We build automation equipment and sell it to system integrators and mid-sized factories. They keep asking for a small industrial arm for assembly, handling and machine tending, to run from our existing control cabinet.

1. A six-axis jointed arm with 1,298 mm reach from the base's axis to the wrist centre.
2. Payload 10 kg, its centre up to 100 mm from the middle of the tool face in any direction. The tool face must also bear 380 N straight down with the tool pointing down (13 kg lifted at 2 g).
3. The base turns at least ±150°. A quarter turn takes at most 1 s with 10 kg at full reach.
4. Repeatability ±0.1 mm.
5. It stands on a level bed with four M12 bolts on a 250 mm square. The foot stays within 350 mm square, and fixed connectors within 280 mm behind the base's axis.
6. At most 95 kg, and liftable by one hoist.
7. Tool face to ISO 9409-1-40-4-M6.
8. The cabinet supplies 200 V three-phase motor outputs, 24 V and 5 V.
9. At the forearm, users need three double-acting air functions, one unswitched air feed and ten 1 A wires. Air is 3.9 bar, at most 4.9 bar. Nothing may hang outside the arm.
10. If power fails, no link may fall. The arm must know its position at switch-on, also after months unpowered.
11. The first three joints need mechanical end stops that hold against the drive's full torque.
12. Dry indoor use, IP40.
13. We'll sell 400 a year. It is a premium product: accuracy and uptime come before price, but cost still counts.
14. We machine and assemble in-house, largely by hand. Heat treatment goes outside, and 400 a year must pay back any tooling.

---

**1. What the load asks of each joint**

10 kg weighs 98 N. The links weigh on J2 with about 190 N m at full stretch, an estimate until they are weighed.

| Joint | Holding load | Drive, rated / peak |
|---|---|---|
| J2 | 98 × 1.31 m + 190 = 318 N m | 402 / 882 N m |
| J3 | 98 × 0.79 m + about 56 = 133 N m | 168 / 433 N m |
| J4, J5 | 98 × 0.19 m = 19 N m | 34 / 74 and 27 / 74 N m |
| J6 | 98 × 0.10 m = 10 N m | 16 / 34 N m |

The 380 N case asks 380 × 1.12 + 190 = 616 N m of J2, within its peak. J1 lifts no weight on a level bed; its 755 N m peak is there for acceleration.

**2. Where the reach comes from**

The shoulder stands 180 mm ahead of J1. The upper arm is 520 mm, and the elbow is cranked by 100 mm before a 590 mm forearm: 180 + 520 + √(100² + 590²) = 1,298 mm. With the shoulder on J1's axis, the links would have to be 180 mm longer, adding 98 × 0.18 = 18 N m of payload alone to J2.

The upper arm is single-sided. A fork would add a second arm and would cover the shoulder drum's far end, which gives access to the drive's plugs and the harness. The price is twist: 380 N at about 185 mm gives 70 N m. In the closed arm section that is 70,000 / (2 × 144 × 75 × 6) = 0.5 MPa of shear, and even J4's smaller crossed rollers allow 258 N m.

**3. Drives with a hole for the harness**

Cables must stay inside, so J1 to J4 use hollow strain wave units with frameless motors in line. A Ø130 stator beside the Ø160 reducer would need about 290 mm across; in line, the shoulder drum is Ø214.

- J1 and J2: size 45, 100:1 and 160:1, 1.5 kW each. They share one set of motor parts.
- J3: size 32, 100:1, 750 W.
- J4: size 25, 80:1, 300 W.
- Lining tubes leave bores of 45, 31 and 23 mm.

J2 to J6 have spring-applied brakes. J2's gives 8 × 160 = 1,280 N m before losses, against 318. J1 has none, because gravity doesn't turn it on a level bed. A spacer fills the brake's place and keeps the encoder where it is on J2.

The tightest bearing is J4's. Its rollers allow 258 N m of tilt; 10 kg held 100 mm beyond the flange asks about 247 at J3's peak torque. Load offset must therefore stay within the rating, and the controller limits the load's acceleration.

**4. A wrist with its motors behind it**

A braked 100 W motor is 102 mm long. Placed in line behind J6's gear, it would put the tool face about 90 + 102 = 190 mm from J5. The load would then ask 98 × 0.29 = 28 N m, more than J5's rated 27. Both motors therefore lie across the forearm, between seats 104 mm apart. Belts with a 20:30 ratio drive J5's gear directly, and J6's through the J5 pivot and a mitre pair. The tool face stays at 90 mm. The controller must correct J6 when J5 moves.

Cup gear sets give 80:1 at J5 and 50:1 at J6. The wrist housing is milled from 6061-T6, since most of its inside is seats and bores that need milling anyway.

**5. Five castings for the structure**

Base, turret, upper arm, elbow housing and forearm are sand cast in A356, heat treated and milled. The upper arm would need a block of 708 × 214 × 165 mm, or 67 kg, to make a link of about 11 kg. Metal dies for five large cored parts would not pay at 400 a year.

Walls are 6 to 7 mm, thickened where reducers bolt on. Each casting is formed round one core, with prints through openings that the joints and covers need anyway. Drums blend into links at R10. Steel rings under the output screws spread their load on the cast webs.

**6. Stops that are cheap to renew**

- **J1:** a lug on the turret meets a steel horn on the base at ±171.1°. Peak torque gives 755 / 0.1605 = 4.7 kN. At 23 mm above the horn's foot, on a 17 × 18 mm section, that bends it with 118 MPa; S235 bar of this thickness yields at 225. A full-speed hit may bend it, so it bolts on.
- **J2 forward and J3:** steel dogs on the reducer flanges meet urethane blocks in cored tracks. From the drive alone, J2's block bears 882 / 0.083 = 10.6 kN on 22 × 54 mm, or 8.9 MPa; the arm's weight adds about a quarter. J3's bears about 10 MPa from its drive.
- **J2 backward:** the arm touches two bumpers at 92.5°, then the dog meets a milled anvil at 93.3°, before the arm can reach the bumpers' screws. A fast runaway is barely cushioned here. Dog, anvil, reducer and bumpers must be inspected after one. How hard it strikes the reducer has to be worked out before release; if too hard, the bumpers need more stroke ahead of the anvil.

**7. Cables, air and memory**

Motor and brake power enters through one socket on the rear panel, encoder signals through a second, and user and valve wires through a third. The bundle climbs through J1, J2, J3 and J4, clipped between joints. Two slack turns in the elbow share out J4's ±185° of twist.

Three 5/2 valves sit in the forearm, so two 4 mm tubes pass the joints instead of seven. They serve six switched outlets and one direct outlet. Ten user wires end at a socket on top.

Absolute encoders keep their turn count from three lithium cells. A fourth socket on the junction board takes a fresh cell before the old one comes out.

**8. Making the rest**

- Motor housings, end shields, carriers and caps: 6061-T6, turned so that spigots and seats run true.
- Wrist shafts, rotor shafts and tool flange: C45, turned. The tool flange's end face, on which its bearing's retainer lies, is ground.
- Round covers, panel and plates: laser cut, with no tooling.
- Forearm covers and turret cap: moulded ABS. One forearm mould serves both sides, 800 pieces a year.
- Stop dogs and J1 stop: milled from steel bar.
- Bought: reducers, motors, brakes, encoders, bearings, seals, belts, valves and connectors.

**9. Assembly and service**

1. Build and bolt up each hollow drive on the bench.
2. Lower J1's drive into the base; close the floor and bolt on the turret, then the J1 stop and the bumpers.
3. Fit J2's drive and dog, then the upper arm and its block.
4. Build J3 and J4 into the elbow housing, hang it on the arm and bond in J3's blocks.
5. Bolt on the forearm, then build the wrist into its fork.
6. Fit wrist motors, belts and valves. Slotted motor plates set belt tension.
7. Draw in and clip the harness; fit panel and covers.
8. Line up the Ø3 marks and record each zero.

Once its encoder is unscrewed, a hollow motor comes off its reducer in one piece, with its screws driven from the back. Urethane blocks are renewed from behind the hub covers.

**10. Check against the brief**

1. Six axes and reach: met, 1,298 mm.
2. 10 kg at 100 mm offset, and 380 N: met by the drives' torques. The bearings are to be tested. Full torque at J1 and J3 together would overload J4's: J1 adds 10 × 755 / 60 × 1.49 × 0.52 = 97 N m across it from the payload alone, and √(247² + 97²) = 265 N m is over the 258 allowed. The controller therefore limits the load's acceleration to 22 m/s², in its stops too. The payload counts 10 × 0.52 = 5.2 kg m about J4's bearing, forearm and wrist about 2.1. With gravity added straight on, the tilt is 7.3 × (22 + 9.8) = 232 N m, an estimated 10% in hand. J3 starts more slowly. The quarter turn at full reach keeps its time: it asks 755 / 60 × 1.49 = 18.7 m/s² along its path and 10.2 toward J1's axis, together 21.3.
3. Base turn: met, ±170°. Quarter turn: about 0.8 s, from 90 / 150 s plus run-up at an estimated 60 kg m²; to be tested.
4. Repeatability: to be tested.
5. Bed: met. Bolts on 250 mm, foot 309 mm over its datum pads, connectors to 244 mm.
6. Mass: met, 82 kg. Two M10 eyebolts in the shoulder drum take one hoist's sling.
7. Tool face: met, four M6 on Ø40, Ø50 spigot, Ø25 recess and Ø6 dowel hole.
8. Supply: met, by the choice of motors, brakes and encoders. J4's motor plug is rated 5 A, and the motor's peaks of 6.6 A would overload it. Its amplifier is therefore limited to 5 A, which still gives 0.95 × 5 / 2.2 × 80 = 173 N m before losses, against the 74 needed.
9. User services inside the arm: met. Pressure proof at 4.9 bar and cable flex life are to be tested.
10. Power failure: met at J2 to J4. Before losses, J3's brake gives 4 × 100 = 400 N m against 133, and J4's 1.3 × 80 = 104 against 19; J2's sum stands in section 3. J5's and J6's brakes sit in their motors and hold through the belts; their holding torque is to be tested. Months of position memory are to be tested.
11. Stops: J1's horn holds by calculation. Its thin pads bear 4,700 / (17 × 18) = 15 MPa on average, more at their inner edges, and are wear parts. All three joints' stops are to be tested at full torque.
12. IP40: to be tested on the closed arm with the 1 mm probe. The stops' tracks behind the seams of J2 and J3 open into the arm, and seams of 2 mm would let the probe in. The upper arm's skirts are therefore milled to leave 0.7 mm, held within 0.2 mm, so that the widest seam is 0.9 mm. J1's and J4's seams end blind at sealed reducers.
13. Volume: the processes suit 400 a year, but it isn't shown that our shop can machine and assemble so many; the hours per arm are to be worked out. Price: not costed.
14. Tooling and labour: patterns and two moulds, hand assembly; payback not costed.

The upper arm's shoulder hub has the least fatigue margin, an estimated 59 MPa of amplitude against the 60 or so that handbooks give sand-cast A356-T6 at 5 × 10⁸ reversals, before any safety factor. A crack could drop the arm, so the hub needs thicker walls round its track, to be worked out; 95 − 82 = 13 kg are in hand for them. Its cored radii must be kept, and the track's land checked for cracks after the endurance run. The first base and turret castings need an X-ray where a rib meets the base's deck and where the turret's drum meets its top, since thick metal there may leave a small void.

**11. A weak hub**

The model that follows doesn't have the hub's thicker walls yet. Without them the arm misses the uptime that the brief puts before price, and the upper arm's casting can't be released. The walls round the track are 7 mm outside it, 8 mm inside and 9 mm over it. How far each must grow, to bring the amplitude under 60 MPa with a safety factor, has to be worked out.

design.py (build123d, millimetres) builds the pieces and their assembly, and ends with product, the parts list, where each made piece names the folder of its shop programs. Its other words: bodies: what moves as one, the first standing still; joins: how the copies of a body hold; joints: a tree, each at 0 in the pose drawn; stops: copies that meet at the end of a range; couples: gears, screws, belts and cables; cables: drawn only; order: each copy with the way it comes from, and how far; show: about six seconds of the product at work; stands: false if it is held, hung or bolted down; mounted: what a wall, door or bench holds; yearly: how many are made in a year; spec: the ratings, loads, sizes and flows of such a product; drives: what moves each axis; tools: tool points with their payload; unit: two parts of one bought reducer or screw. Part 1 of 5:

FILE: design.py
"""Six-axis industrial arm, 1298 mm reach, 10 kg payload."""

import functools
import math
from typing import NamedTuple

from build123d import *


# ---------------------------------------------------------------- axes and pose
SHOULDER_AHEAD, SHOULDER_HIGH = 180, 475
UPPER_ARM, ELBOW_CRANK, FOREARM, FLANGE_OUT = 520, 100, 590, 90
J2_POSE, J3_POSE, J5_POSE = 21.5, 107.5, 94  # back from upright; forward and down from straight
J1_RANGE, J2_RANGE, J3_RANGE = 170, (-135, 90), (-80, 165)
J1_STOP, OVERRUN = 171.1, 2.5  # where J1 meets its pads; from the ends of J2's and J3's range to their buffers
J2_HARD_STOP = 93.3  # going back, where the bumpers' stroke ends on metal

# ---------------------------------------------------------------- shop sizes
DRAFT, STOCK, LEAD_IN = 1, 3, 0.5
EDGE_BREAK = 0.3  # on the castings' cut edges that a hand meets
SLOPE = math.tan(math.radians(DRAFT))
PRINT = 28  # core prints
SLIP, GLUE_GAP = 0.03, 0.1  # play of a spigot, and of a bonded tube
TIGHT, SNUG, JOURNAL = 0.02, 0.01, 0.005  # grip of a large and of a small bearing's seat (N7), and of a wrist journal (k5)
BORED_UP_TO, MILLED_PLAY = 100, 0.12  # a larger seat is circled with an end mill and needs this room
PITCH = {2: 0.4, 2.5: 0.45, 3: 0.5, 4: 0.7, 5: 0.8, 6: 1, 8: 1.25, 10: 1.5, 13.16: 1.337, 16: 1.5}
CLEAR = {2: 2.4, 2.5: 2.9, 3: 3.4, 4: 4.5, 5: 5.5, 6: 6.6, 8: 9, 12: 14}
CAP_HEAD = {2: (3.8, 1.5), 2.5: (4.5, 2), 3: (5.5, 2.5), 4: (7, 3), 5: (8.5, 4), 6: (10, 5), 8: (13, 6)}  # ISO 4762: head, key
BUTTON_HEAD = {3: (5.7, 1.65, 2), 4: (7.6, 2.2, 2.5), 5: (9.5, 2.75, 3)}  # ISO 7380: head, height, key
CORD, CORD_SEAT = 1.5, 1.2  # O-ring, and the depth of its seat
BLEND = 10  # where a drum meets its link
RING_T = 2  # steel rings under screws' heads
MARK_D, MARK_DEPTH, MARK_OFF = 3, 3, 8  # zero marks, a hole on each side of a joint's seam


class Plug(NamedTuple):
    """A keyed plug. Each kind has its own voltage, and goes into no other kind's socket."""
    name: str
    body: tuple
    nose: tuple
    noses: int = 1
    pitch: float = 0


class Gear(NamedTuple):
    """A hollow strain wave unit. It seats on z = 0 with its output up."""
    size: int
    flange: float
    flange_t: float
    flange_bolts: tuple  # circle, count, thread, length
    body: float
    depth: float
    out_z: float
    out_d: float
    out_bolts: tuple
    dowel: float
    bore: float
    shaft: float
    in_d: float
    in_z: float  # the input's end, behind the body
    in_bolts: tuple
    grams: tuple  # housing, output, input
    web: float  # the wall of the link that is bolted to the output
    tube: tuple  # outside and bore of the cable tube


class Motor(NamedTuple):
    """A hollow servo motor. It starts on the back of its reducer at z = 0 and runs to +z."""
    gear: Gear
    housing: float
    pilot: float
    front_t: float
    tie_bolts: tuple  # from the back, through end shield and housing into the reducer
    stator: float
    stack: float
    overhang: float  # end windings
    rotor: float
    bearing: tuple  # bore, outside, width
    hollow: float
    rear_bolts: tuple
    brake: tuple  # outside, length
    brake_bolts: tuple
    lead: tuple  # the sleeved phase leads: diameter, and how far from the axis
    plug: Plug


class Dog(NamedTuple):
    """A steel dog, dowelled and screwed to a reducer's flange. It runs in a cored track in the upper arm's hub, toward a urethane block."""
    gear: Gear
    turn: float  # its middle on the flange
    screws: int  # how many of the flange's screws pass through it
    own_screw: tuple  # thread, length, turn
    dowels: tuple  # diameter, length, turns
    track: float  # the track's inner radius
    wall: float
    buffer: tuple  # length, width, height
    buffers: int
    ends: tuple  # how far it has turned at each end of the track


SIGNAL_PLUG, BRAKE_PLUG = Plug("Signal", (7, 10, 10), (3.6, 7, 4)), Plug("Brake", (7, 8, 10), (4.8, 5.2, 4))
MOTOR_PLUG, POWER_PLUG = Plug("Motor", (6, 14, 12), (2.4, 2.4, 5), 4, 3), Plug("Power", (9, 24, 16), (4.4, 4.4, 7), 4, 5.7)

# reducers and motors of J1 and J2, of J3, and of J4, with the bore, mass and torque of their catalogue size
GEAR_L = Gear(45, 195, 16, (180, 18, 6, 30), 160, 44, 32, 134, (100, 12, 8, 25), 6, 52, 62, 70, 8, (61, 6, 4, 10), (6800, 2000, 860), 12, (49, 45))
GEAR_M = Gear(32, 147, 11, (132, 12, 5, 20), 115, 32.5, 25, 97, (72, 12, 5, 20), 5, 36, 44, 54, 7, (45, 6, 4, 10), (3060, 900, 400), 10, (34, 31))
GEAR_S = Gear(25, 110, 9, (101, 12, 4, 18), 90, 31, 19, 74, (40, 8, 5, 20), 4, 29, 34, 42, 6, (35.5, 6, 3, 10), (1490, 450, 130), 8, (25, 23))
J4_TILT = 258  # N m that its crossed rollers allow; 10 kg held 100 beyond the flange asks 232 at the controller's limit of 22 m/s2
MOTOR_L = Motor(GEAR_L, 146, 96, 5, (138, 6, 4, 70), 130, 25, 6.5, 96, (80, 100, 10), 72, (138, 4, 4, 10), (128, 26), (116, 3, 4, 35), (6.5, 59.5), POWER_PLUG)
MOTOR_M = Motor(GEAR_M, 114, 72, 4, (107, 6, 3, 55), 100, 15, 6, 74, (60, 78, 10), 54, (107, 4, 3, 8), (100, 22), (90, 3, 3, 30), (4.5, 46), POWER_PLUG)
MOTOR_S = Motor(GEAR_S, 89, 57, 4, (83, 6, 3, 45), 77, 12, 5, 58, (50, 65, 7), 44, (83, 4, 3, 8), (76, 18), (70.5, 3, 2.5, 25), (3.5, 35.5), MOTOR_PLUG)
OUT_PILOT, MOTOR_PILOT, ROTOR_PILOT, ROTOR_WEB = 3, 2, 4, 6
SHIELD_FLANGE, SHIELD_LIP, HUB_FLAT, TIE_TURN = 3, 3, 1, 30
FLAT_PLAY = 0.2  # across the flats on which a brake disc floats
ENCODER_L, ENCODER_TURN, ENCODER_SCREW, ENCODER_RING, ENCODER_HUB = 16, 30, 25, 4, 5.5
LEAD_TURN, LEAD_PLAY, SOCKET_TURN = 60, 0.5, (180, 300)  # the stator's lead; the brake's and the encoder's socket
LEAD_SOCKET_L, LEAD_SOCKET_H, LEAD_CRIMP = 16, 12, 6  # its length, how far it stands over the encoder, and how far the lead goes in
EAR_W, EAR_T, EAR_IN, EAR_SCREW = 6.5, 3, 2.5, (2.5, 8)  # the lead socket's flange
# Going back, J2 lands on the turret's two bumpers; its dog then meets an anvil at the track's end, which keeps the arm off their screws.
DOG_2 = Dog(GEAR_L, 320, 3, (8, 30, -10), (10, 24, (10,)), 71, 8, (56, 23, 54), 1, (J2_RANGE[0] - OVERRUN, J2_HARD_STOP))
DOG_3 = Dog(GEAR_M, 165, 2, (6, 25, -3), (8, 18, (6,)), 52.5, 7, (30, 20, 35), 2, (J3_RANGE[0] - OVERRUN - 90, J3_RANGE[1] + OVERRUN - 90))
DOG_END, DOG_PLAY, DOG_SOLE, BUFFER_PLAY = 7.5, 2, 15, 0.5
ANVIL_SPAN, ANVIL_PROUD = (68, 87), 7  # across J2's track, and out from its cored end
ANVIL_R, ANVIL_PAST = 5, 1  # its milled face runs into the track's inner wall with this radius, and so far past its free edges
TRACK_R, BLOCK_CORNER_R, LAND_BLEND = 8, 4, 12  # the cored corners that carry the arm: of tracks and windows, beside J2's block, and on J2's land
TRACK_RUN_OUT = 0.3  # a corner's radius dips so far into the track's outer wall, to end without a feather edge

# ---------------------------------------------------------------- base
FOOT, FOOT_T, FOOT_R, FOOT_PAD_Z, FOOT_BOLTS = 307, 22, 26, 30, 250
DATUM, DATUM_STRIP, DATUM_PAD, DATUM_PAD_X, DATUM_STOCK, DATUM_BEVEL = 155, 242, 24, 106, 2.5, 5
COLUMN_R, COLUMN_FOOT_R, BASE_TOP, BASE_WALL, BASE_DECK = 146.6, 151, 288, 7, 16  # the column tapers for its draft
BOX_X, BOX_W, BOX_TOP, BOX_LOW, PANEL_T = 219, 180, 192, 5, 3
PANEL_W, PANEL_H, PANEL_Z, PANEL_WINDOW = 168, 178, 98, (140, 150)
FLOOR_D, FLOOR_T, FLOOR_SUNK, FLOOR_OPENING, FLOOR_RIM = 256, 3, 9, 228, 17
# The J1 stop is keyed in a pocket of the base. Its horn bears J1's peak torque
STOP_X, STOP_W, STOP_T, STOP_Z = 135, 18, 34, (205, 312)
STOP_FOOT, STOP_CORNER, STOP_BOLTS_Z, STOP_BOSS = (73, 30, 16), 6, (214, 236), 14
STOP_HORN_Z, STOP_HORN_T = 245, 17
STOP_PAD = (20, STOP_HORN_T, 4)
EARTH_LUG_AT, EARTH_LUG, EARTH_SPOT_D = (180, 56, 95), (14, 16), 26  # the base's own earth, behind the panel's window

# ---------------------------------------------------------------- turret
SEAM_GAP = 4
TURRET_LOW = BASE_TOP + SEAM_GAP
TURRET_ROWS = [(TURRET_LOW - 6, 148, 148, 148, 0.552), (315, 148, 148, 146.5, 0.555), (345, 155, 147.5, 141.5, 0.6),
               (378, 176, 147, 133, 0.68), (412, 190, 146, 123, 0.74), (448, 192, 143, 113, 0.77)]  # height, front, back, half width, fullness of the front
TURRET_WALL, TURRET_TOP, TURRET_EDGE = 7, 446, 7
SKIRT_FLARE = 3  # the skirt's core widens toward the rim, to keep the wall even
DRUM_R, DRUM_NEAR, DRUM_FAR, DRUM_WALL, DRUM_SEAT_T = 107, 128, 112, 6.5, 18
LUG_X, LUG_W, LUG_TOP, LUG_EDGE, LUG_BLEND = 176, 20, 380, 3, 8
DRUM_SLEEVE_END = 10  # on the reducer's side the drum's wall runs on inside the turret
CAP_X, CAP_R, CAP_Z, CAP_H, CAP_OPENING, CAP_BOLTS = 22, 90, 449, 35, 157, 167
BUMPER_D, BUMPER_H, BUMPER_X, BUMPER_Y, BUMPER_Z = 30, 15, 15.5, 143, 345  # they stop J2 going back
EYE_TURN, EYE_Y, EYE_SEAT, EYE_DEPTH = 55, 85, 106.5, 17  # for two M10 eyebolts, over the centre of mass of the folded arm

# ---------------------------------------------------------------- upper arm
ARM_PARTING, ARM_WALL, ARM_EDGE = 154, 6, 7
ARM_ROWS = [(70, 75, 145, 226), (475, 61, 96, 166)]  # along the arm, half width, inner face, outer face
SHOULDER_HUB, ELBOW_HUB, HUB_EDGE, HUB_GAP = 245, 194, 4, 0.7  # the gap keeps out IP40's 1 mm probe
DRUM_BLEND_FAR = DRUM_FAR - HUB_EDGE  # the turret's far blend runs up to the drum's rounded rim and ends square there
SHOULDER_COVER, ELBOW_COVER = (196, 184, 5), (152, 139, 4)  # diameter, screws' circle, thread
COVER_T, COVER_SUNK, COVER_RIM = 3, 2, 9
HOLLOW_Z, HOLLOW_R, HOLLOW_DEPTH, HOLLOW_BLEND = (183, 358), 72, 5.5, 30
ARM_BOSS_X, ARM_BOSS_Y, ARM_BOSS_Z, ARM_BOSS_D, ARM_BOSS_BLEND = 57, 194, 325, 16, 2
ARM_BOSS_ROOT = 114  # inside, each boss runs on to the arm's inner face as a column, through which it is fed
STRIKER_L, STRIKER_T, STRIKER_H, STRIKER_RUN = 46, 9, 42, 50  # the rib behind the arm that lands on the bumpers

# ---------------------------------------------------------------- elbow housing
ELBOW_R, ELBOW_NEAR, ELBOW_FAR, ELBOW_WALL, ELBOW_SEAT_T = 81, 78, 90, 6, 11
SQUARE, SQUARE_R, J4_SEAT = 116, 22, 264
BACK_X, BACK_R, BACK_SWEEP = 105, 188, 73  # where the top starts to curve down, its radius and angle
GUSSET_X, GUSSET_W, GUSSET_SLOPE, GUSSET_BLEND = 146, 86, 32, 8
CORNER_CORE, CORNER_CORE_R = ((-64, 37, 42), (-54, 48, 51)), 9  # the core takes out the heavy corners where gusset, box and drum meet
HATCH_W, HATCH_T, HATCH_RISE, HATCH_FLAT, HATCH_SWEEP, HATCH_RIM = 68, 2, 1, 40, 46, 9
HATCH_EAR_Y, HATCH_EAR_D, HATCH_EARS = 43, 14, (-31, 59, 138)  # the screws, along the top from where it starts to curve
SHELF_X, SHELF_Z, SHELF_T, J4_TURN = 75, 50, 5, 120  # J4's drive is turned to bring its plugs clear of the slack turns

# ---------------------------------------------------------------- forearm, from the wrist centre back
FORE_END, FORE_WALL = FOREARM - J4_SEAT - 1.5, 6
CHEEK_IN, CHEEK_OUT, CHEEK_SEAT, THROAT, THROAT_HOLE = 42, 59, 52, 80, 54
THROAT_COVER, THROAT_BOLTS = (68, 62, 2), 61  # over the hole that lets a driver reach J4's screws
SIDE_CORNER, SIDE_END, SIDE_R = 240, 254, 12
SIDE_H, SIDE_EDGE, SHELL = 17, 9, 2.5
SIDE_GATE, CAP_GATE, GATE_LAP = (150, -SQUARE / 2), (0, CAP_R), 1.2  # the moulded covers are gated under the outer half of their rims
GATE_RELIEF_D, GATE_RELIEF_IN, GATE_RELIEF_DEPTH = 20, 2, 0.7  # the castings are relieved there, so that a cover seats flat on its rim
SIDE_SCREWS = [(5.5 - SQUARE / 2, 0), *[(x, side * (SQUARE / 2 - 6.5)) for x in (74, 228) for side in (1, -1)]]
BULGE_X, BULGE_R, BULGE_H = (93, 200), 55, 11
NAME_PLATE, NAME_PLATE_X, RATING_PLATE, RATING_AT = (88, 36), 6, (44, 44), (190, 38)
WINDOW_X, WINDOW_H, LEDGE_X, LEDGE_H = (87, 235), 58, (82, 204), 90
SOCKET_AT, SOCKET_PLATE, SOCKET_PLATE_X, SOCKET_OPENING = (279, -14), (34, 60, 2), 282, 24
FORE_WEB_STOCK, FORE_WEB_FACE, FORE_SKIRT, J4_MARK_Z = 2, 50, GEAR_S.flange + 1, 24
MANIFOLD_X, MANIFOLD, MANIFOLD_FLANGE, MANIFOLD_TOP = 204, (96, 36, 14), (116, 52, 3), SQUARE / 2 - 1
MANIFOLD_OPENING = (97, 43)  # it also lets a socket spanner down to the clip's post

# ---------------------------------------------------------------- wrist
WRIST_R, WRIST_W, SNOUT_D, SNOUT_ROOT, SNOUT_END = 52, 81, 77, 39, 57
COLLAR_D, COLLAR_W, COLLAR_END, COLLAR_R = 78, 56, 48, 4  # the snout's root closes the ring round J5's bearing
BLACK_D, BLACK_END = 80, 84
TOOL_D, TOOL_RECESS, TOOL_BOLTS, TOOL_PIN = 50, (25, 6.5), 40, 6  # ISO 9409-1-40-4-M6
TOOL_THREAD, TOOL_PIN_DEPTH, SCALLOP = 9, 8, (8, 4.5)


class Cup(NamedTuple):
    """A strain wave component set. The ring seats on z = 0 and the cup hangs below."""
    ring: float
    width: float
    ring_bolts: tuple
    length: float
    teeth_d: float
    boss: float
    bore: float
    boss_bolts: tuple
    hub_h: float
    hub: float
    shaft: float


# all that lies inside the wrist and forearm
CUP_5 = Cup(70, 7.5, (62, 12, 3, 20), 33.5, 50.8, 32, 16, (24, 8, 5, 16), 4.7, 20.9, 9)
CUP_6 = Cup(60, 6.5, (54, 12, 3, 16), 32.5, 43.18, 27.2, 10, (19, 6, 5, 14), 4.6, 18.8, 8)
CARRIER_WEB = 1.5  # joins the J5 carrier's journal to its sleeve, between the bearing's shoulder and the ring's seat
CUP_5_SEAT, CUP_6_SEAT = WRIST_W / 2 + CARRIER_WEB, 43.5  # from the wrist centre
WRIST_BEARING, CHEEK_BEARING, FLANGE_BEARING = (70, 86, 8), (50, 65, 7), (30, 55, 10)
B698, B6800, B686 = (8, 19, 6), (10, 19, 5), (6, 13, 5)
INPUT_SEAL, FLANGE_SEAL = (10, 19, 4), (50, 58, 4)
CHEEK_BORE, CARRIER_FLANGE, CARRIER_T, CARRIER_BOLTS = 76, 92, 5, (84.5, 6, 4, 14)
TRUNNION_PILOT, TRUNNION_BOLTS, SNOUT_BOLTS = 30, (39.5, 4, 4, 18), (70, 6, 4, 30)
MITRE_MODULE, MITRE_TEETH, MITRE_FACE, MITRE_HUB, MITRE_BACK = 1, 20, 4.5, 16, 20.5
BELT_PITCH, BELT_W, BELT_Y, PULLEY_W, PULLEY_TEETH, BELT_TEETH = 3, 9, 67, 11.6, (30, 20), (100, 140)
PULLEY_FACE = BELT_W + 1
SERVO, SERVO_L, SERVO_PILOT, SERVO_BOLTS, SERVO_SHAFT = 40, (56, 26, 20), 30, 46, (8, 25)  # lengths of motor, brake, encoder
MOTOR_PLATE, MOTOR_PLATE_BOLTS = (50, 86, 4), (34, 74)
VALVE, VALVE_X, VALVE_PORT, VALVE_EXHAUST, VALVE_BOLTS = (70, 10, 16), -8, 8, 13, 36
VALVE_PITCH, INLET_X, INLET_Y = 11, 38, 7
CLIP_W, CLIP_T, CLIP_LINER = 12, 0.8, 1.5
CELL_D, CELL_L = 14.5, 50.5
BOARD, BOARD_BOLTS, BOARD_AT = (76, 60, 1.6), (68, 52), (28, 38)


# ---------------------------------------------------------------- helpers
def polar(r, turn):
    return r * math.cos(math.radians(turn)), r * math.sin(math.radians(turn))


def circle_of(d, count, *_, start=0, at=(0, 0)):
    """The places of a bolt circle."""
    return [(at[0] + x, at[1] + y) for x, y in (polar(d / 2, start + 360 * k / count) for k in range(count))]


def corners(w, h, at=(0, 0)):
    return [(at[0] + a * w / 2, at[1] + b * h / 2) for a, b in ((1, 1), (-1, 1), (-1, -1), (1, -1))]


def facing(way, at):
    """A plane through a point that looks along an axis. Its x is the piece's x, or its y if it looks along x."""
    z = {"X": (1, 0, 0), "Y": (0, 1, 0), "Z": (0, 0, 1)}[way[1]]
    return Plane(origin=at, x_dir=(0, 1, 0) if way[1] == "X" else (1, 0, 0), z_dir=Vector(z) * (1 if way[0] == "+" else -1))


def level(plane, z, down=False):
    """The plane moved along its z, and turned over if it is to look down."""
    return Plane(origin=plane.origin + plane.z_dir * z, x_dir=plane.x_dir, z_dir=-plane.z_dir if down else plane.z_dir)


def shape_of(points, plane=Plane.XY):
    """A face through (x, y) points; a third number rounds that corner."""
    face = Face(Wire.make_polygon([p[:2] for p in points]))
    for p in points:
        if len(p) > 2:
            face = face.fillet_2d(p[2], [min(face.vertices(), key=lambda v: math.dist((v.X, v.Y), p[:2]))])
    return plane * (face if face.normal_at().Z > 0 else -face)


def slab(w, h, r, plane=Plane.XY, at=(0, 0)):
    return shape_of([(*p, r) for p in corners(w, h, at)], plane)


def spun(points, plane=Plane.XY):
    """The solid that (radius, z) points sweep about the plane's z."""
    return plane * Solid.revolve(shape_of(points, Plane.XZ), 360, Axis.Z)


def drafted(face, reach, draft=DRAFT):
    """The face drawn out to both sides of the parting that it lies in."""
    half = Solid.extrude_taper(face, face.normal_at() * reach, draft)
    return half.fuse(half.mirror(Plane(face))).clean().solid()


def blended(a, b, r):
    """Two solids as one, with a blend where they meet."""
    with BuildPart() as both:
        add(a)
        add(b)
        fillet(both.edges(Select.NEW), r)
    return both.part


def roof(plane, reach=260):
    """All that lies over a plane whose two sides fall by the draft, away from its x axis."""
    gable = shape_of([(0, 0), (reach, -reach * SLOPE), (reach, 80), (-reach, 80), (-reach, -reach * SLOPE)], Plane.YZ.offset(-400))
    return plane * Solid.extrude(gable, (800, 0, 0))


def capsule(a, b, r):
    length = (Vector(b) - Vector(a)).length
    side = Wire([Edge.make_three_point_arc((0, 0, -r), (r * 0.6, 0, -r * 0.8), (r, 0, 0)), Edge.make_line((r, 0, 0), (r, 0, length)),
                 Edge.make_three_point_arc((r, 0, length), (r * 0.6, 0, length + r * 0.8), (0, 0, length + r)), Edge.make_line((0, 0, length + r), (0, 0, -r))])
    return Plane(origin=a, x_dir=(Vector(b) - Vector(a)).cross(Vector(0, 1, 0)), z_dir=Vector(b) - Vector(a)) * Solid.revolve(Face(side), 360, Axis.Z)


class Holes(NamedTuple):
    """Like holes in a face that the plane looks out of: drilled, tapped, reamed, milled, dished (its wall opens at 45 degrees), or a seat with a lead-in."""
    plane: Plane
    spots: list
    d: float
    depth: float
    kind: str = "drilled"
    through: bool = False
    above: float = 0  # metal over the plane that goes too
    run_out: float = 3  # pitches drilled under a blind thread

    @property
    def core(self):
        return self.d - 0.2 if self.kind == "reamed" else round((self.d - PITCH[self.d]) * 20) / 20

    @property
    def drilled_depth(self):
        more = self.run_out * PITCH[self.d] if self.kind == "tapped" else 1.5 if self.kind == "reamed" else 0
        return self.depth + (0 if self.through else more)

    def places(self, lift=0):
        return [self.plane.location * Pos(x, y, lift) for x, y in self.spots]


CENTRE = [(0, 0)]


def make_holes(*patterns):
    """Cuts the patterns into the part that is being built."""
    for h in patterns:
        r = h.d / 2
        mouth = [(r + LEAD_IN, h.above), (r + LEAD_IN, 0), (r, -LEAD_IN)] if h.kind == "seat" else [(r + h.above * (h.kind == "dished"), h.above)]
        floor = [(h.core / 2, -h.depth), (h.core / 2, -h.drilled_depth)] if h.drilled_depth > h.depth else []
        if h.kind == "seat" and not h.above:
            mouth = mouth[1:]
        tool = spun([(0, h.above), *mouth, (r, -h.depth), *floor, (0, -h.drilled_depth)])
        add([place * tool for place in h.places()], mode=Mode.SUBTRACT)


def seat_for(d):
    return d if d <= BORED_UP_TO else d + MILLED_PLAY


def gear_seat(g, seat, wall):
    """Where a hollow reducer's flange is bolted down."""
    return {"O-ring seat": Holes(seat, CENTRE, g.body + 4, CORD_SEAT, "milled"),
            "reducer bore": Holes(level(seat, -CORD_SEAT), CENTRE, seat_for(g.body), wall + 2, "seat", True),
            "reducer screws": Holes(seat, circle_of(*g.flange_bolts), g.flange_bolts[2], wall, "tapped", True)}


def dowel_spot(g):
    return [polar(g.out_bolts[0] / 2, 180 / g.out_bolts[1])]


def gear_socket(g, seat):
    """Where a link is bolted to a hollow reducer's output."""
    face = level(seat, g.out_z, down=True)
    return {"relief": Holes(level(face, OUT_PILOT), CENTRE, g.body + 4, 0, "milled", above=STOCK + 1),
            "output pilot": Holes(level(face, OUT_PILOT), CENTRE, seat_for(g.out_d), OUT_PILOT, "seat"),
            "tube bore": Holes(face, CENTRE, g.tube[0] + GLUE_GAP, g.web + STOCK + 1, "seat", True),
            "output screws": Holes(face, circle_of(*g.out_bolts), CLEAR[g.out_bolts[2]], g.web + STOCK + 1, through=True),
            "dowel": Holes(face, [(x, -y) for x, y in dowel_spot(g)], g.dowel, g.web + STOCK + 1, "reamed", True)}


def web_back(g, seat, d):
    return Holes(level(seat, g.out_z + g.web), CENTRE, d, 0, "milled", above=STOCK + 1)


def gate_relief(face, gate):
    x, y = gate
    return Holes(face, [(x, y + math.copysign(GATE_RELIEF_D / 2 - GATE_RELIEF_IN, y))], GATE_RELIEF_D, GATE_RELIEF_DEPTH, "milled")


def zero_mark(way, at):
    return Holes(facing(way, at), CENTRE, MARK_D, MARK_DEPTH, above=1)


def band(inner, outer, start, end):
    """A piece of a ring. Each end is (turn, offset): it lies parallel to the radius at that turn, so far on."""
    turns = {r: [turn + math.degrees(math.asin(offset / r)) for turn, offset in (start, end)] for r in (inner, outer)}
    with BuildSketch() as outline:
        with BuildLine():
            for r, (a, b) in turns.items():
                ThreePointArc(polar(r, a), polar(r, (a + b) / 2), polar(r, b))
            for k in (0, 1):
                Line(*[polar(r, ends[k]) for r, ends in turns.items()])
        make_face()
    face = outline.face()
    return face if face.normal_at().Z > 0 else -face


def rounded_band(inner, outer, start, end, radii):
    """A band with radii at the inner and the outer corner of its start, then at those of its end."""
    spots = [polar(r, turn + math.degrees(math.asin(offset / r))) for turn, offset in (start, end) for r in (inner, outer)]
    with BuildSketch() as outline:
        add(band(inner, outer + TRACK_RUN_OUT, start, end))
        for spot, radius in zip(spots, radii):
            if radius:
                fillet(outline.vertices().sort_by_distance(spot)[0], radius)
        add(band(inner, outer, start, end), mode=Mode.INTERSECT)
    return outline.face()


def prism(face, low, high):
    return Solid.extrude(Pos(0, 0, low) * face, (0, 0, high - low))


def dog_reach(dog):
    """The angle from a dog's middle to the middle of a block that it touches."""
    circle, count, *_ = dog.gear.flange_bolts
    return (dog.screws - 1) * 180 / count + math.degrees(math.asin((dog.buffer[0] + 2 * DOG_END) / circle))


def buffer_turns(dog):
    return [dog.turn + end + side * dog_reach(dog) for end, side in zip(dog.ends, (-1, 1))]


def track_outer(dog):
    return dog.gear.flange / 2 + 0.5 + DOG_PLAY


def track_levels(dog):
    """Over the reducer's seat: the top of dog and blocks, and the underside and the back of the track's roof."""
    high = dog.gear.out_z + dog.buffer[2]
    return high, high + DOG_PLAY, high + DOG_PLAY + dog.wall + 1


def dog_track(dog):
    """The cored track. Each block stands on a ledge under its rear half, with its end against the land."""
    g, (start, end), half, roof_z = dog.gear, buffer_turns(dog), dog.buffer[0] / 2, track_levels(dog)[1]
    steps = []
    for back, low, radii in ((DOG_PLAY, g.out_z - OUT_PILOT - 2 * STOCK, (TRACK_R, TRACK_R)), (half, g.out_z, (0, 0) if dog.buffers == 2 else (BLOCK_CORNER_R, 0))):
        far, far_radii = (back, radii) if dog.buffers == 2 else (ANVIL_PROUD - half, (0, TRACK_R))
        steps.append(prism(rounded_band(dog.track, track_outer(dog), (start, -back), (end, far), radii + far_radii), low, roof_z))
    return steps


def land_top(dog):
    """The land between the track's ends carries the harness's clip: at J2 it is level with the web, at J3 with the blocks."""
    return track_levels(dog)[0] + 1 if dog.buffers == 2 else dog.gear.out_z + dog.gear.web + STOCK


def track_walls(dog, hub_r, bundle_turn):
    """The ring that stands round the track inside the hub, with a window over the blocks and a trough for the harness."""
    g, start, half, high = dog.gear, buffer_turns(dog)[0], dog.buffer[0] / 2, track_levels(dog)[2]
    inner, low, floor, along = dog.track - dog.wall, g.out_z + g.web, land_top(dog), Plane.XY.rotated((0, 0, bundle_turn))
    (wide, narrow), middle = TROUGH, (dog.track + track_outer(dog)) / 2
    if dog.buffers == 2:  # J3's inner wall runs on past the roof's rounded ends, and dips only for the harness's clip
        window = prism(rounded_band(dog.track - BUFFER_PLAY, track_outer(dog), (bundle_turn, -wide), (start, half + TRACK_R), [TRACK_R] * 4), floor, high)
        floors = [(-narrow, floor, TRACK_R), (wide, floor, TRACK_R)], [(-wide, floor), (narrow, floor)]
    else:  # J2's taller block goes in through the inner wall; its sill and the outer wall are blended into the land
        window = prism(rounded_band(inner - 5, track_outer(dog), (start, -half), (start, half + TRACK_R), (0, 0, 0, TRACK_R)), floor, high)
        window = window.fillet(LAND_BLEND, window.edges().group_by(Axis.Z)[0].filter_by(GeomType.LINE).sort_by(Axis.X)[-1:])
        floors = [(-wide, floor), (narrow, floor, TRACK_R)], [(-wide, floor, LAND_BLEND), (narrow, floor, TRACK_R)]
    with BuildPart() as walls:
        add(spun([(inner, low), (hub_r, low), (hub_r, high), (inner, high, 3)], along))
        add(window, mode=Mode.SUBTRACT)
        for (left, right), out in zip(floors, (0, middle)):  # the trough's inner and outer half
            extrude(along * shape_of([left, right, (right[0], high), (left[0], high)], Plane.YZ.offset(out)), middle, mode=Mode.SUBTRACT)
    return walls.part


def cover_seat(cover, face, start=90, above=0):
    """The recess for a round cover, and its three screws."""
    d, bolts, m = cover
    return {"cover recess": Holes(face, CENTRE, d + 2, COVER_SUNK, "milled", above=above),
            "cover screws": Holes(level(face, -COVER_SUNK), circle_of(bolts, 3, start=start), m, COVER_RIM - COVER_SUNK, "tapped", True)}


def clip_arm(d):
    """From a P-clip's bundle to its screw."""
    return d / 2 + 7.5


def clip_rise(d):
    return d / 2 + CLIP_LINER + CLIP_T


def land_hole(dog, seat, where):
    """For the clip on a hub's land. The bundle runs along the y of the hole's plane, through the joint's axis."""
    along = Plane(seat.location * Pos(0, 0, land_top(dog)) * Rot(0, 0, BUNDLE_TURN[where] % 180 - 90))
    return Holes(along, [(clip_arm(CLIPS[where]), math.copysign(CLIP_OUT[where], BUNDLE_TURN[where]))], 5, 10, "tapped")


# ---------------------------------------------------------------- the links: each a skin with its stock, less a cored room, then machined
J1_SEAT = facing("+Z", (0, 0, BASE_TOP)).rotated((0, 0, 15))
J2_SEAT = facing("-Y", (-SHOULDER_AHEAD, -DRUM_NEAR, SHOULDER_HIGH))
J2_IN_ARM = facing("-Y", (0, -DRUM_NEAR, 0))
J3_IN_ARM = facing("-Y", (0, -ELBOW_NEAR, UPPER_ARM))
J3_SEAT = facing("-Y", (0, -ELBOW_NEAR, 0))
J4_FACE = facing("-X", (-J4_SEAT, 0, ELBOW_CRANK))
J4_FLANGE = Plane(J4_FACE.location * Rot(0, 0, 15))  # its screws lie clear of the housing's flat sides
J4_IN_FOREARM = facing("-X", (FOREARM - J4_SEAT, 0, 0))
CLIPS = {"base": 22, "turret": 22, "shoulder": 22, "arm": 22, "elbow": 22, "forearm": 15}  # bundles
CLIP_OUT = {"base": 70, "turret": 64, "shoulder": 74, "arm": 55.5, "forearm": 232}  # from the axis
BUNDLE_TURN, TROUGH = {"shoulder": 96.5, "arm": -81}, (26, 14.5)  # where the harness leaves each hub of the upper arm, and its room on each side
EARTH_SPOTS = {"turret": (60, 35), "arm": (-77, 0), "elbow": (0, 15), "forearm": (206, 12)}  # each on a face that is kept bare
FORE_BOSS_Z = -40

PANEL_FACE = facing("+X", (BOX_X, 0, PANEL_Z))
EARTH_FACE = facing("+X", EARTH_LUG_AT)
PANEL_SCREWS = [*corners(PANEL_W - 14, PANEL_H - 14), (PANEL_W / 2 - 7, 0), (7 - PANEL_W / 2, 0)]
FLOOR_SCREWS = circle_of(FLOOR_D - 14, 4, start=45)  # clear of the way into the box, where the rim is thin
BASE_HOLES = {**gear_seat(GEAR_L, J1_SEAT, BASE_DECK),
              "floor recess": Holes(facing("-Z", (0, 0, 0)), CENTRE, FLOOR_D + 2, FLOOR_SUNK, "milled"),
              "floor screws": Holes(facing("-Z", (0, 0, FLOOR_SUNK)), FLOOR_SCREWS, 4, FLOOR_RIM - FLOOR_SUNK, "tapped", True),
              "anchor holes": Holes(facing("-Z", (0, 0, 0)), corners(FOOT_BOLTS, FOOT_BOLTS), CLEAR[12], FOOT_PAD_Z, through=True),
              "spot faces": Holes(facing("+Z", (0, 0, FOOT_PAD_Z)), corners(FOOT_BOLTS, FOOT_BOLTS), 26, 1, "milled"),
              "panel screws": Holes(PANEL_FACE, PANEL_SCREWS, 4, 7, "tapped"),
              "stop screws": Holes(facing("+X", (STOP_X, 0, 0)), [(0, z) for z in STOP_BOLTS_Z], 8, STOP_BOSS, "tapped", True),
              "earth spot face": Holes(EARTH_FACE, CENTRE, EARTH_SPOT_D, 0, "milled", above=STOCK + 1),
              "earth screw": Holes(EARTH_FACE, CENTRE, 5, EARTH_LUG[0], "tapped", True),
              "J1 mark": zero_mark("+Y", (0, COLUMN_R, BASE_TOP - MARK_OFF))}
STOP_SEAT, STOP_POCKET = facing("+X", (STOP_X, 0, STOP_Z[0] + STOP_FOOT[0] / 2)), (STOP_FOOT[1] + 0.1, STOP_FOOT[0] + 0.1)


def datum_pad(width):
    """It stands on the foot's -Y side. Its top and ends are bevelled, so that the cut face leaves no square edge."""
    with BuildPart() as pad:
        extrude(shape_of(corners(width + 2 * (DATUM_BEVEL - DATUM_STOCK), 12, (0, 6 - DATUM - DATUM_STOCK)), Plane.XY.offset(-STOCK)), FOOT_T + STOCK, taper=DRAFT)
        chamfer(pad.faces().sort_by(Axis.Y)[0].edges().sort_by(Axis.Z)[1:], DATUM_BEVEL)
    return pad.part


@functools.cache
def base_skin():
    parting = Plane.XY.offset(-STOCK)
    with BuildPart() as foot:
        extrude(slab(FOOT + 20, FOOT + 20, 5, parting), FOOT_T + STOCK)
        for x, y in corners(FOOT_BOLTS, FOOT_BOLTS):
            add(spun([(0, 0), (44, 0), (44, FOOT_T), (27, FOOT_PAD_Z), (0, FOOT_PAD_Z)], Plane(origin=(x, y, 0))))
        add(spun([(0, 0), (COLUMN_FOOT_R + 12, 0), (COLUMN_FOOT_R + 12, FOOT_T), (COLUMN_FOOT_R - 0.5, FOOT_T, 6), (COLUMN_FOOT_R - 2, FOOT_T + 10), (0, FOOT_T + 10)], Plane.XY.rotated((0, 0, 180))))
        extrude(slab(FOOT, FOOT, FOOT_R, parting), FOOT_PAD_Z + 2 * STOCK, taper=DRAFT, mode=Mode.INTERSECT)
    with BuildPart() as box:
        extrude(shape_of(corners(140, BOX_W, (BOX_X + 2 * STOCK - 70, 0)), parting), BOX_TOP + STOCK, taper=DRAFT)
        fillet(box.edges().group_by(Axis.Z)[-1] + [e for e in box.edges() if e.length > BOX_TOP], 4)
    with BuildPart() as skin:
        add(spun([(0, -STOCK), (COLUMN_FOOT_R, -STOCK), (COLUMN_R, BASE_TOP + STOCK), (0, BASE_TOP + STOCK)], Plane.XY.rotated((0, 0, 180))))
        add(box.part)
        fillet(skin.edges(Select.NEW).filter_by(lambda e: e.center().Z > 0), 10)
        add(foot.part)
        add(Rot(0, 0, -90) * datum_pad(DATUM_STRIP))
        add([Pos(x, 0, 0) * datum_pad(DATUM_PAD) for x in (-DATUM_PAD_X, DATUM_PAD_X)])
    return skin.part


@functools.cache
def base_room():
    deck, inner, recess = BASE_TOP - BASE_DECK, COLUMN_R - BASE_WALL, FLOOR_D / 2 + 1 - STOCK
    with BuildPart() as room:
        add(spun([(0, -STOCK - PRINT), (recess - 3, -STOCK - PRINT), (recess, -STOCK), (recess, FLOOR_SUNK - STOCK), (FLOOR_OPENING / 2, FLOOR_SUNK - STOCK),
                  (FLOOR_OPENING / 2, FLOOR_RIM), (COLUMN_FOOT_R - BASE_WALL, FLOOR_RIM, 8),
                  (inner, deck, 12), (GEAR_L.body / 2 - STOCK, deck), (GEAR_L.body / 2 - STOCK, BASE_TOP + STOCK),
                  (GEAR_L.body / 2 - STOCK - 3, BASE_TOP + STOCK + PRINT), (0, BASE_TOP + STOCK + PRINT)], Plane.XY.rotated((0, 0, 180))))
        extrude(slab(BOX_W - 21, PANEL_H - 7, 14, level(PANEL_FACE, -12), (0, -0.5)), -120)
        extrude(slab(*PANEL_WINDOW, 12, level(PANEL_FACE, -20)), 30)
        extrude(slab(PRINT + 4, PANEL_WINDOW[0] + 12, 3, Plane.XY.offset(-STOCK), (BOX_X + STOCK + PRINT / 2, 0)), PANEL_Z + PANEL_WINDOW[1] / 2 + 6, taper=DRAFT)
        extrude(slab(STOP_FOOT[1] + 16, STOP_FOOT[0] + 16, 6, level(STOP_SEAT, -STOP_BOSS)), 40, taper=-10, mode=Mode.SUBTRACT)
        reach = BOX_W / 2 - EARTH_LUG_AT[1] + EARTH_LUG[1] / 2
        extrude(slab(reach, EARTH_LUG[1], EARTH_LUG[1] / 2 - 1, level(EARTH_FACE, -EARTH_LUG[0]), ((reach - EARTH_LUG[1]) / 2, 0)), EARTH_LUG[0] + STOCK, mode=Mode.SUBTRACT)
        for turn in (60, 120, 180, 240, 300):  # ribs under the deck
            rib = shape_of([(GEAR_L.flange / 2 + 4, deck + 1), (COLUMN_R, deck + 1), (COLUMN_R, deck - 110)], Plane.XZ.offset(-3))
            add(Rot(0, 0, turn) * Solid.extrude(rib, (0, -6, 0)), mode=Mode.SUBTRACT)
    return room.part


def make_base():
    with BuildPart() as base:
        add(base_skin())
        add(base_room(), mode=Mode.SUBTRACT)
        for face in (facing("+Z", (0, 0, BASE_TOP)), facing("-Z", (0, 0, 0)), PANEL_FACE, facing("-X", (-DATUM, 0, 0)), facing("-Y", (0, -DATUM, 0))):
            split(bisect_by=face, keep=Keep.BOTTOM)
        with Locations((FOOT / 2, 0, 0)):  # the box stands clear of the bed
            Box(100, 2 * BOX_W, BOX_LOW, align=(Align.MIN, Align.CENTER, Align.MIN), mode=Mode.SUBTRACT)
        extrude(slab(*STOP_POCKET, STOP_CORNER - 0.5, STOP_SEAT), STOP_T, mode=Mode.SUBTRACT)
        make_holes(*BASE_HOLES.values())
    return base.part


TURRET_FLOOR = BASE_TOP + GEAR_L.out_z + GEAR_L.web
CAP_FACE = facing("+Z", (CAP_X, 0, CAP_Z))
DRUM_END = facing("+Y", (-SHOULDER_AHEAD, DRUM_FAR, SHOULDER_HIGH))
BUMPER_FACE = facing("-Y", (0, -BUMPER_Y, BUMPER_Z))
EYE_FACE = level(Plane(Pos(-SHOULDER_AHEAD, 0, SHOULDER_HIGH) * Rot(0, 90 - EYE_TURN, 0)), EYE_SEAT)
EYES = [(0, -EYE_Y), (0, EYE_Y)]
TURRET_HOLES = {**gear_socket(GEAR_L, J1_SEAT), **gear_seat(GEAR_L, J2_SEAT, DRUM_SEAT_T), **cover_seat(SHOULDER_COVER, DRUM_END, -90, STOCK),
                "floor": web_back(GEAR_L, J1_SEAT, 116),
                "cap screws": Holes(CAP_FACE, circle_of(CAP_BOLTS, 4, start=45), 4, 11, "tapped", True),
                "gate relief": gate_relief(CAP_FACE, CAP_GATE),
                "clip post": Holes(facing("+Z", (0, 0, TURRET_FLOOR + STOCK)), [(clip_arm(CLIPS["turret"]), CLIP_OUT["turret"])], 5, 10, "tapped"),
                "earth screw": Holes(facing("+Z", (0, 0, TURRET_FLOOR + STOCK)), [EARTH_SPOTS["turret"]], 5, 10, "tapped"),
                "bumper screws": Holes(BUMPER_FACE, [(-BUMPER_X, 0), (BUMPER_X, 0)], 8, 15, "tapped"),
                "eyebolt seats": Holes(EYE_FACE, EYES, 26, 0, "dished", above=STOCK),
                "eyebolts": Holes(EYE_FACE, EYES, 10, EYE_DEPTH, "tapped", run_out=2),
                "J1 mark": zero_mark("+Y", (0, TURRET_ROWS[0][3], TURRET_LOW + MARK_OFF)),
                "J2 mark": zero_mark("+X", (DRUM_R - SHOULDER_AHEAD, MARK_OFF - DRUM_NEAR, SHOULDER_HIGH))}


def turret_section(z, front, back, half, full, wall=0):
    """Four quarter curves; the front pair grows fuller toward the drum."""
    quarters = []
    for x, k in ((back - wall, 0.552), (wall - front, full)):
        for y in (half - wall, wall - half)[::1 if x > 0 else -1]:
            quarters.append(Edge.make_bezier((x, 0, z), (x, k * y, z), (k * x, y, z), (0, y, z)))
    return Wire(quarters)


def barrel(r, near, far, edge):
    """A drum's side, widest at the parting, for spun(): z runs from -near to far."""
    crown = r + near * SLOPE
    return [(0, -near), (r, -near), (crown, 0), (crown - far * SLOPE, far, edge), (0, far)]


def drum_room(g, r, near, far, seat_t, cover):
    """The core of a drum, with a print through the reducer's bore and one through the cover's opening."""
    bore, opening = g.body / 2 - STOCK, cover[1] / 2 - 6
    return [(0, -near - STOCK - PRINT), (bore - 3, -near - STOCK - PRINT), (bore, -near - STOCK), (bore, seat_t - near), (r, seat_t - near, 4), (r + 1.5, 0),
            (r, far - COVER_RIM, 3), (opening, far - COVER_RIM), (opening, far), (opening - 3, far + PRINT), (0, far + PRINT)]

@functools.cache
def turret_skin():
    axis = facing("+Y", (-SHOULDER_AHEAD, 0, SHOULDER_HIGH)).rotated((0, -90, 0))
    with BuildPart() as body:
        add(Solid.make_loft([turret_section(*row) for row in TURRET_ROWS]))
        add([roof(Plane.XY.offset(TURRET_TOP + 1)), roof(facing("-Z", (0, 0, TURRET_ROWS[0][0] + 0.2)))], mode=Mode.SUBTRACT)
        split(bisect_by=Plane.XZ)
        fillet(body.edges().filter_by(lambda e: e.center().Z > TURRET_TOP - 3 and abs(e.center().Y) > 1), TURRET_EDGE)
    drum = spun(barrel(DRUM_R, DRUM_NEAR + STOCK, DRUM_FAR, HUB_EDGE), axis)
    with BuildPart() as lug:
        add(drafted(shape_of([(-LUG_X, TURRET_ROWS[0][0]), (-130, TURRET_ROWS[0][0]), (-130, LUG_TOP), (-LUG_X - 22, LUG_TOP), (-LUG_X, BUMPER_Z, 20)], Plane.XZ), LUG_W / 2))
        split(bisect_by=Plane.XZ)
        fillet([e for e in lug.faces().sort_by(Axis.Y)[0].edges() if e.center().X < 1 - LUG_X and e.center().Z < LUG_TOP - 1], LUG_EDGE)
    with BuildPart() as near:
        add(blended(body.part, drum.split(Plane.XZ), BLEND))
        add(lug.part)
        fillet([e for e in near.edges(Select.NEW) if e.center().Y < -1 and e.center().Z > TURRET_LOW], LUG_BLEND)
    with BuildPart() as skin:
        add([near.part, near.part.mirror(Plane.XZ).split(Plane.XZ.offset(-DRUM_BLEND_FAR))])
        add([solid.split(Plane.XZ.offset(-DRUM_BLEND_FAR), Keep.BOTTOM) for solid in (body.part.mirror(Plane.XZ), drum)])
        add(spun([(0, -8), (CAP_R + 1, -8), (CAP_R + 1, STOCK + 2), (0, STOCK + 2)], CAP_FACE))
        extrude(slab(2 * BUMPER_X + BUMPER_D + 4, BUMPER_D + 4, BUMPER_D / 2 + 1.9, level(BUMPER_FACE, -18)), 18 + STOCK, taper=3)
    return skin.part


@functools.cache
def turret_room():
    axis = facing("+Y", (-SHOULDER_AHEAD, 0, SHOULDER_HIGH)).rotated((0, -90, 0))
    under, pad, skirt, hole = BASE_TOP + GEAR_L.out_z + 3, BASE_TOP + GEAR_L.out_z - OUT_PILOT - STOCK, 138, GEAR_L.tube[0] / 2 - STOCK
    with BuildPart() as room:
        add(Solid.make_loft([turret_section(*row, TURRET_WALL) for row in TURRET_ROWS]))
        split(bisect_by=Plane.XY.offset(TURRET_FLOOR + STOCK), keep=Keep.TOP)
        split(bisect_by=Plane.XY.offset(TURRET_TOP - 8), keep=Keep.BOTTOM)
        add(spun([(0, -DRUM_NEAR), (DRUM_R, -DRUM_NEAR), (DRUM_R + 1.5, -DRUM_SLEEVE_END, 3), (0, -DRUM_SLEEVE_END)], axis), mode=Mode.SUBTRACT)
        add(spun([(0, DRUM_FAR - COVER_RIM), (DRUM_R, DRUM_FAR - COVER_RIM), (DRUM_R, DRUM_NEAR), (0, DRUM_NEAR)], axis), mode=Mode.SUBTRACT)
        extrude(slab(2 * BUMPER_X + 20, 26, 6, BUMPER_FACE, (0, -2)), -24, mode=Mode.SUBTRACT)
        add(spun(drum_room(GEAR_L, DRUM_R - DRUM_WALL, DRUM_NEAR, DRUM_FAR, DRUM_SEAT_T, SHOULDER_COVER), axis))
        add([Pos(0, y, 0) * spun([(0, -EYE_DEPTH - 6), (11, -EYE_DEPTH - 6, 2), (16, 0), (0, 0)], EYE_FACE) for _, y in EYES], mode=Mode.SUBTRACT)
        add(spun([(0, -20), (CAP_OPENING / 2, -20), (CAP_OPENING / 2, PRINT), (0, PRINT + 5)], CAP_FACE))
        add(spun([(0, TURRET_LOW - PRINT - 10), (skirt + SKIRT_FLARE, TURRET_LOW - PRINT), (skirt + SKIRT_FLARE, TURRET_LOW), (skirt, under + 3, 6), (GEAR_L.body / 2 + 8, under + 3, 4), (GEAR_L.body / 2, pad), (hole, pad), (hole, TURRET_FLOOR + 10), (0, TURRET_FLOOR + 10)]))
    return room.part


def make_turret():
    with BuildPart() as turret:
        add(turret_skin())
        add(turret_room(), mode=Mode.SUBTRACT)
        split(bisect_by=Plane.XY.offset(TURRET_LOW), keep=Keep.TOP)
        make_holes(*TURRET_FACES.values(), *TURRET_HOLES.values())
    return turret.part


TURRET_FACES = {"reducer face": Holes(J2_SEAT, CENTRE, 2 * DRUM_R + 6, 0, "milled", above=STOCK + 1),
                "cap face": Holes(CAP_FACE, CENTRE, 2 * CAP_R + 4, 0, "milled", above=STOCK + 3),
                "bumper faces": Holes(BUMPER_FACE, [(-BUMPER_X, 0), (0, 0), (BUMPER_X, 0)], BUMPER_D + 8, 0, "milled", above=STOCK + 3)}
SHOULDER_FACE, ELBOW_FACE = facing("-Y", (0, -SHOULDER_HUB, 0)), facing("-Y", (0, -ELBOW_HUB, UPPER_ARM))
ARM_BOSS_FACE = facing("-Y", (0, -ARM_BOSS_Y, ARM_BOSS_Z))
ARM_BOSSES = [(-ARM_BOSS_X, 0), (ARM_BOSS_X, 0)]
ARM_J2_HOLES = {"skirt": Holes(level(J2_IN_ARM, HUB_GAP, down=True), CENTRE, 2 * DRUM_R + 6, 0, "milled", above=STOCK + 1),
                **gear_socket(GEAR_L, J2_IN_ARM), **cover_seat(SHOULDER_COVER, SHOULDER_FACE), "web": web_back(GEAR_L, J2_IN_ARM, 120),
                "clip post": land_hole(DOG_2, J2_IN_ARM, "shoulder"),
                "earth screw": Holes(level(J2_IN_ARM, track_levels(DOG_2)[2]), [EARTH_SPOTS["arm"]], 5, DOG_2.wall + 1, "tapped", True)}
ARM_MARKS = [zero_mark("+X", (DRUM_R, -DRUM_NEAR - HUB_GAP - MARK_OFF, 0)), zero_mark("+X", (ELBOW_R, -ELBOW_NEAR - HUB_GAP - MARK_OFF, UPPER_ARM))]
ARM_J3_HOLES = {"skirt": Holes(level(J3_IN_ARM, HUB_GAP, down=True), CENTRE, 2 * ELBOW_R + 8, 0, "milled", above=STOCK + 1),
                **gear_socket(GEAR_M, J3_IN_ARM), **cover_seat(ELBOW_COVER, ELBOW_FACE), "web": web_back(GEAR_M, J3_IN_ARM, 86),
                "clip post": land_hole(DOG_3, J3_IN_ARM, "arm"),
                "boss faces": Holes(ARM_BOSS_FACE, ARM_BOSSES, ARM_BOSS_D + 4, 0, "milled", above=STOCK),
                "boss screws": Holes(ARM_BOSS_FACE, ARM_BOSSES, 5, 10, "tapped")}
ANVIL = Plane(J2_IN_ARM.location * Rot(0, 0, buffer_turns(DOG_2)[1]) * Pos(0, -DOG_2.buffer[0] / 2, 0))  # its face lies on y = 0, and the dog comes from -y
ANVIL_Z = GEAR_L.out_z - OUT_PILOT - STOCK, land_top(DOG_2)
ARM_HUBS = [(GEAR_L, 0, DRUM_R, DRUM_NEAR, SHOULDER_HUB, SHOULDER_COVER), (GEAR_M, UPPER_ARM, ELBOW_R, ELBOW_NEAR, ELBOW_HUB, ELBOW_COVER)]


def arm_section(z, half, inner, outer, wall=0):
    half, inner, outer, edge = half - wall, inner + wall, outer - wall, ARM_EDGE - wall / 2
    if wall:
        return slab(2 * half - 2, outer - inner, edge, Plane.XY.offset(z), (0, -(inner + outer) / 2))
    a, b = half - (ARM_PARTING - inner) * SLOPE, half - (outer - ARM_PARTING) * SLOPE
    return shape_of([(half, -ARM_PARTING), (a, -inner, edge), (-a, -inner, edge), (-half, -ARM_PARTING), (-b, -outer, edge), (b, -outer, edge)], Plane.XY.offset(z))


def arm_hollow(wall=0):
    """The long oval hollow in the arm's outer face."""
    (z0, _, _, y0), (z1, _, _, y1) = ARM_ROWS
    lean = (y1 - y0) / (z1 - z0)
    off = (HOLLOW_R - HOLLOW_DEPTH) / math.hypot(1, lean)
    return capsule(*[(0, -(y0 + lean * (z - z0)) - off, z - off * lean) for z in HOLLOW_Z], HOLLOW_R + wall)


def striker():
    """Its face lies level on both bumpers when the arm leans back to its stop."""
    face, half = BUMPER_Z + BUMPER_D / 2, STRIKER_L / 2
    outline = shape_of([(-half, face, 8), (half, face, 8), (half + STRIKER_RUN, face + STRIKER_H), (-half - STRIKER_RUN, face + STRIKER_H)], Plane.XZ.offset(ARM_PARTING))
    return Rot(0, -J2_RANGE[1] - OVERRUN, 0) * Pos(SHOULDER_AHEAD, 0, -SHOULDER_HIGH) * Solid.extrude_taper(-outline, (0, STRIKER_T, 0), DRAFT)


def anvil():
    """The pad on the land at the end of J2's track, with its stock. It grows out of the inner wall."""
    inner, outer = ANVIL_SPAN[0] - ANVIL_R, ANVIL_SPAN[1]
    return ANVIL * prism(shape_of([(inner, -STOCK), (outer, -STOCK), (outer, ANVIL_PROUD), (inner, ANVIL_PROUD)]), *ANVIL_Z)


@functools.cache
def upper_arm_skin():
    parting = Plane.XZ.offset(ARM_PARTING)
    beam = Solid.make_loft([arm_section(*row).outer_wire() for row in ARM_ROWS], ruled=True)
    hubs = [spun(barrel(r, ARM_PARTING - near - HUB_GAP + STOCK, outer - ARM_PARTING, HUB_EDGE), facing("-Y", (0, -ARM_PARTING, z)).rotated((0, 90 if z == 0 else -90, 0)))
            for _, z, r, near, outer, _ in ARM_HUBS]
    halves = [blended(beam.split(parting, side), [hub.split(parting, side) for hub in hubs], BLEND) for side in (Keep.TOP, Keep.BOTTOM)]
    with BuildPart() as skin:
        add(halves)
        add(arm_hollow(), mode=Mode.SUBTRACT)
        fillet(skin.edges(Select.NEW), HOLLOW_BLEND)
        add(striker())
        for x, _ in ARM_BOSSES:
            add(spun([(0, -20), (ARM_BOSS_D / 2 + 0.5, -20), (ARM_BOSS_D / 2 - 1, 2), (0, 2)], facing("-Y", (x, -ARM_BOSS_Y, ARM_BOSS_Z))))
            fillet(skin.edges(Select.NEW), ARM_BOSS_BLEND)
    return skin.part


def socket_core(g, skirt):
    """The core's side round a reducer's flange and through the web, for spun() about the reducer's seat."""
    floor, hole = g.out_z - OUT_PILOT - STOCK, g.tube[0] / 2 - STOCK
    return [(0, -PRINT - 4), (skirt - 3, -PRINT), (skirt, -1), (skirt - 0.5, floor, 2), (hole, floor), (hole, g.out_z + g.web + STOCK)]


@functools.cache
def upper_arm_room():
    with BuildPart() as room:
        loft([arm_section(*row, ARM_WALL) for row in ARM_ROWS], ruled=True)
        add(arm_hollow(ARM_WALL), mode=Mode.SUBTRACT)
        for x, _ in ARM_BOSSES:
            add(spun([(0, ARM_BOSS_ROOT), (9, ARM_BOSS_ROOT), (9, ARM_BOSS_Y), (0, ARM_BOSS_Y)], facing("-Y", (x, 0, ARM_BOSS_Z))), mode=Mode.SUBTRACT)
        for g, z, r, near, outer, cover in ARM_HUBS:
            seat, back, face, opening = facing("-Y", (0, -near, z)), g.out_z + g.web + STOCK, outer - near, cover[1] / 2 - 6
            add(spun([(0, 0), (r, 0), (r, back), (0, back)], seat), mode=Mode.SUBTRACT)
            add(spun([*socket_core(g, g.flange / 2 + 2.5), (r - ARM_WALL, back, 4), (r - ARM_WALL - 0.5, face - COVER_RIM, 2), (opening, face - COVER_RIM), (opening, face),
                      (opening - 3, face + PRINT), (0, face + PRINT)], seat))
        for dog, seat, r, where in ((DOG_2, J2_IN_ARM, DRUM_R, "shoulder"), (DOG_3, J3_IN_ARM, ELBOW_R, "arm")):
            add(seat * track_walls(dog, r, BUNDLE_TURN[where]), mode=Mode.SUBTRACT)
            add([seat * step for step in dog_track(dog)])
        add(anvil(), mode=Mode.SUBTRACT)
    return room.part


def make_upper_arm():
    with BuildPart() as arm:
        add(upper_arm_skin())
        add(upper_arm_room(), mode=Mode.SUBTRACT)
        with BuildSketch(ANVIL.offset(ANVIL_Z[0])):
            SlotCenterPoint(((sum(ANVIL_SPAN) + ANVIL_PAST) / 2, -ANVIL_R), (ANVIL_SPAN[0], -ANVIL_R), 2 * ANVIL_R)
        extrude(amount=ANVIL_Z[1] + ANVIL_PAST - ANVIL_Z[0], mode=Mode.SUBTRACT)
        make_holes(*ARM_J2_HOLES.values(), *ARM_J3_HOLES.values(), *ARM_MARKS)
    return arm.part


ELBOW_TOP, ELBOW_LOW = ELBOW_CRANK + SQUARE / 2, ELBOW_CRANK - SQUARE / 2
ELBOW_END = facing("+Y", (0, ELBOW_FAR, 0))


def back_point(along, rise=0):
    """A point (x, z) over the housing's top, so far along it from where it starts to curve, and the slope there."""
    turn = max(along, 0) / BACK_R
    r = BACK_R + rise
    return -BACK_X + min(along, 0) + r * math.sin(turn), ELBOW_TOP - BACK_R + r * math.cos(turn), math.degrees(turn)


def back_plane(along, rise):
    x, z, turn = back_point(along, rise)
    return Plane(Pos(x, 0, z) * Rot(0, turn, 0))


def back_band(start, end, low, high, plane=Plane.XZ):
    """The face between two heights over the housing's top, from start to end along it."""
    sides = []
    for rise in (low, high):
        a, b, c, d = (back_point(s, rise)[:2] for s in (start, 0, end / 2, end))
        sides.append((a, d, [Edge.make_line(a, b), Edge.make_three_point_arc(b, c, d)]))
    (a, b, under), (c, d, over) = sides
    return plane * Face(Wire([*under, *over, Edge.make_line(a, c), Edge.make_line(b, d)]))


def back_rim(start, end, low, high, half):
    """Such a band drawn out to both sides, with draft."""
    lean = half * SLOPE
    return Solid.make_loft([back_band(start + k, end - k, low, high - k, Plane.XZ.offset(y)).outer_wire() for y, k in ((-half, lean), (0, 0), (half, lean))], ruled=True)


def elbow_box(wall, front):
    """The cranked box: flat underneath, its top curving down onto the drum."""
    sweep_end = math.radians(BACK_SWEEP) * BACK_R
    top, mid, end = (back_point(s, -wall)[:2] for s in (0, sweep_end / 2, sweep_end))
    with BuildSketch() as side:
        with BuildLine():
            Polyline(end, (0, 0), (-20, ELBOW_LOW + wall), (-front, ELBOW_LOW + wall), (-front, ELBOW_TOP - wall), top)
            ThreePointArc(top, mid, end)
        make_face()
    with BuildPart() as box:
        add(drafted(Plane.XZ * side.face(), SQUARE / 2 - wall))
        flanks = [e for f in box.faces().filter_by(Plane.XZ) for e in f.edges()]
        fillet([e for e in flanks if e.length > 120 or e.geom_type != GeomType.LINE and e.length > 100], SQUARE_R - wall)
    return box.part
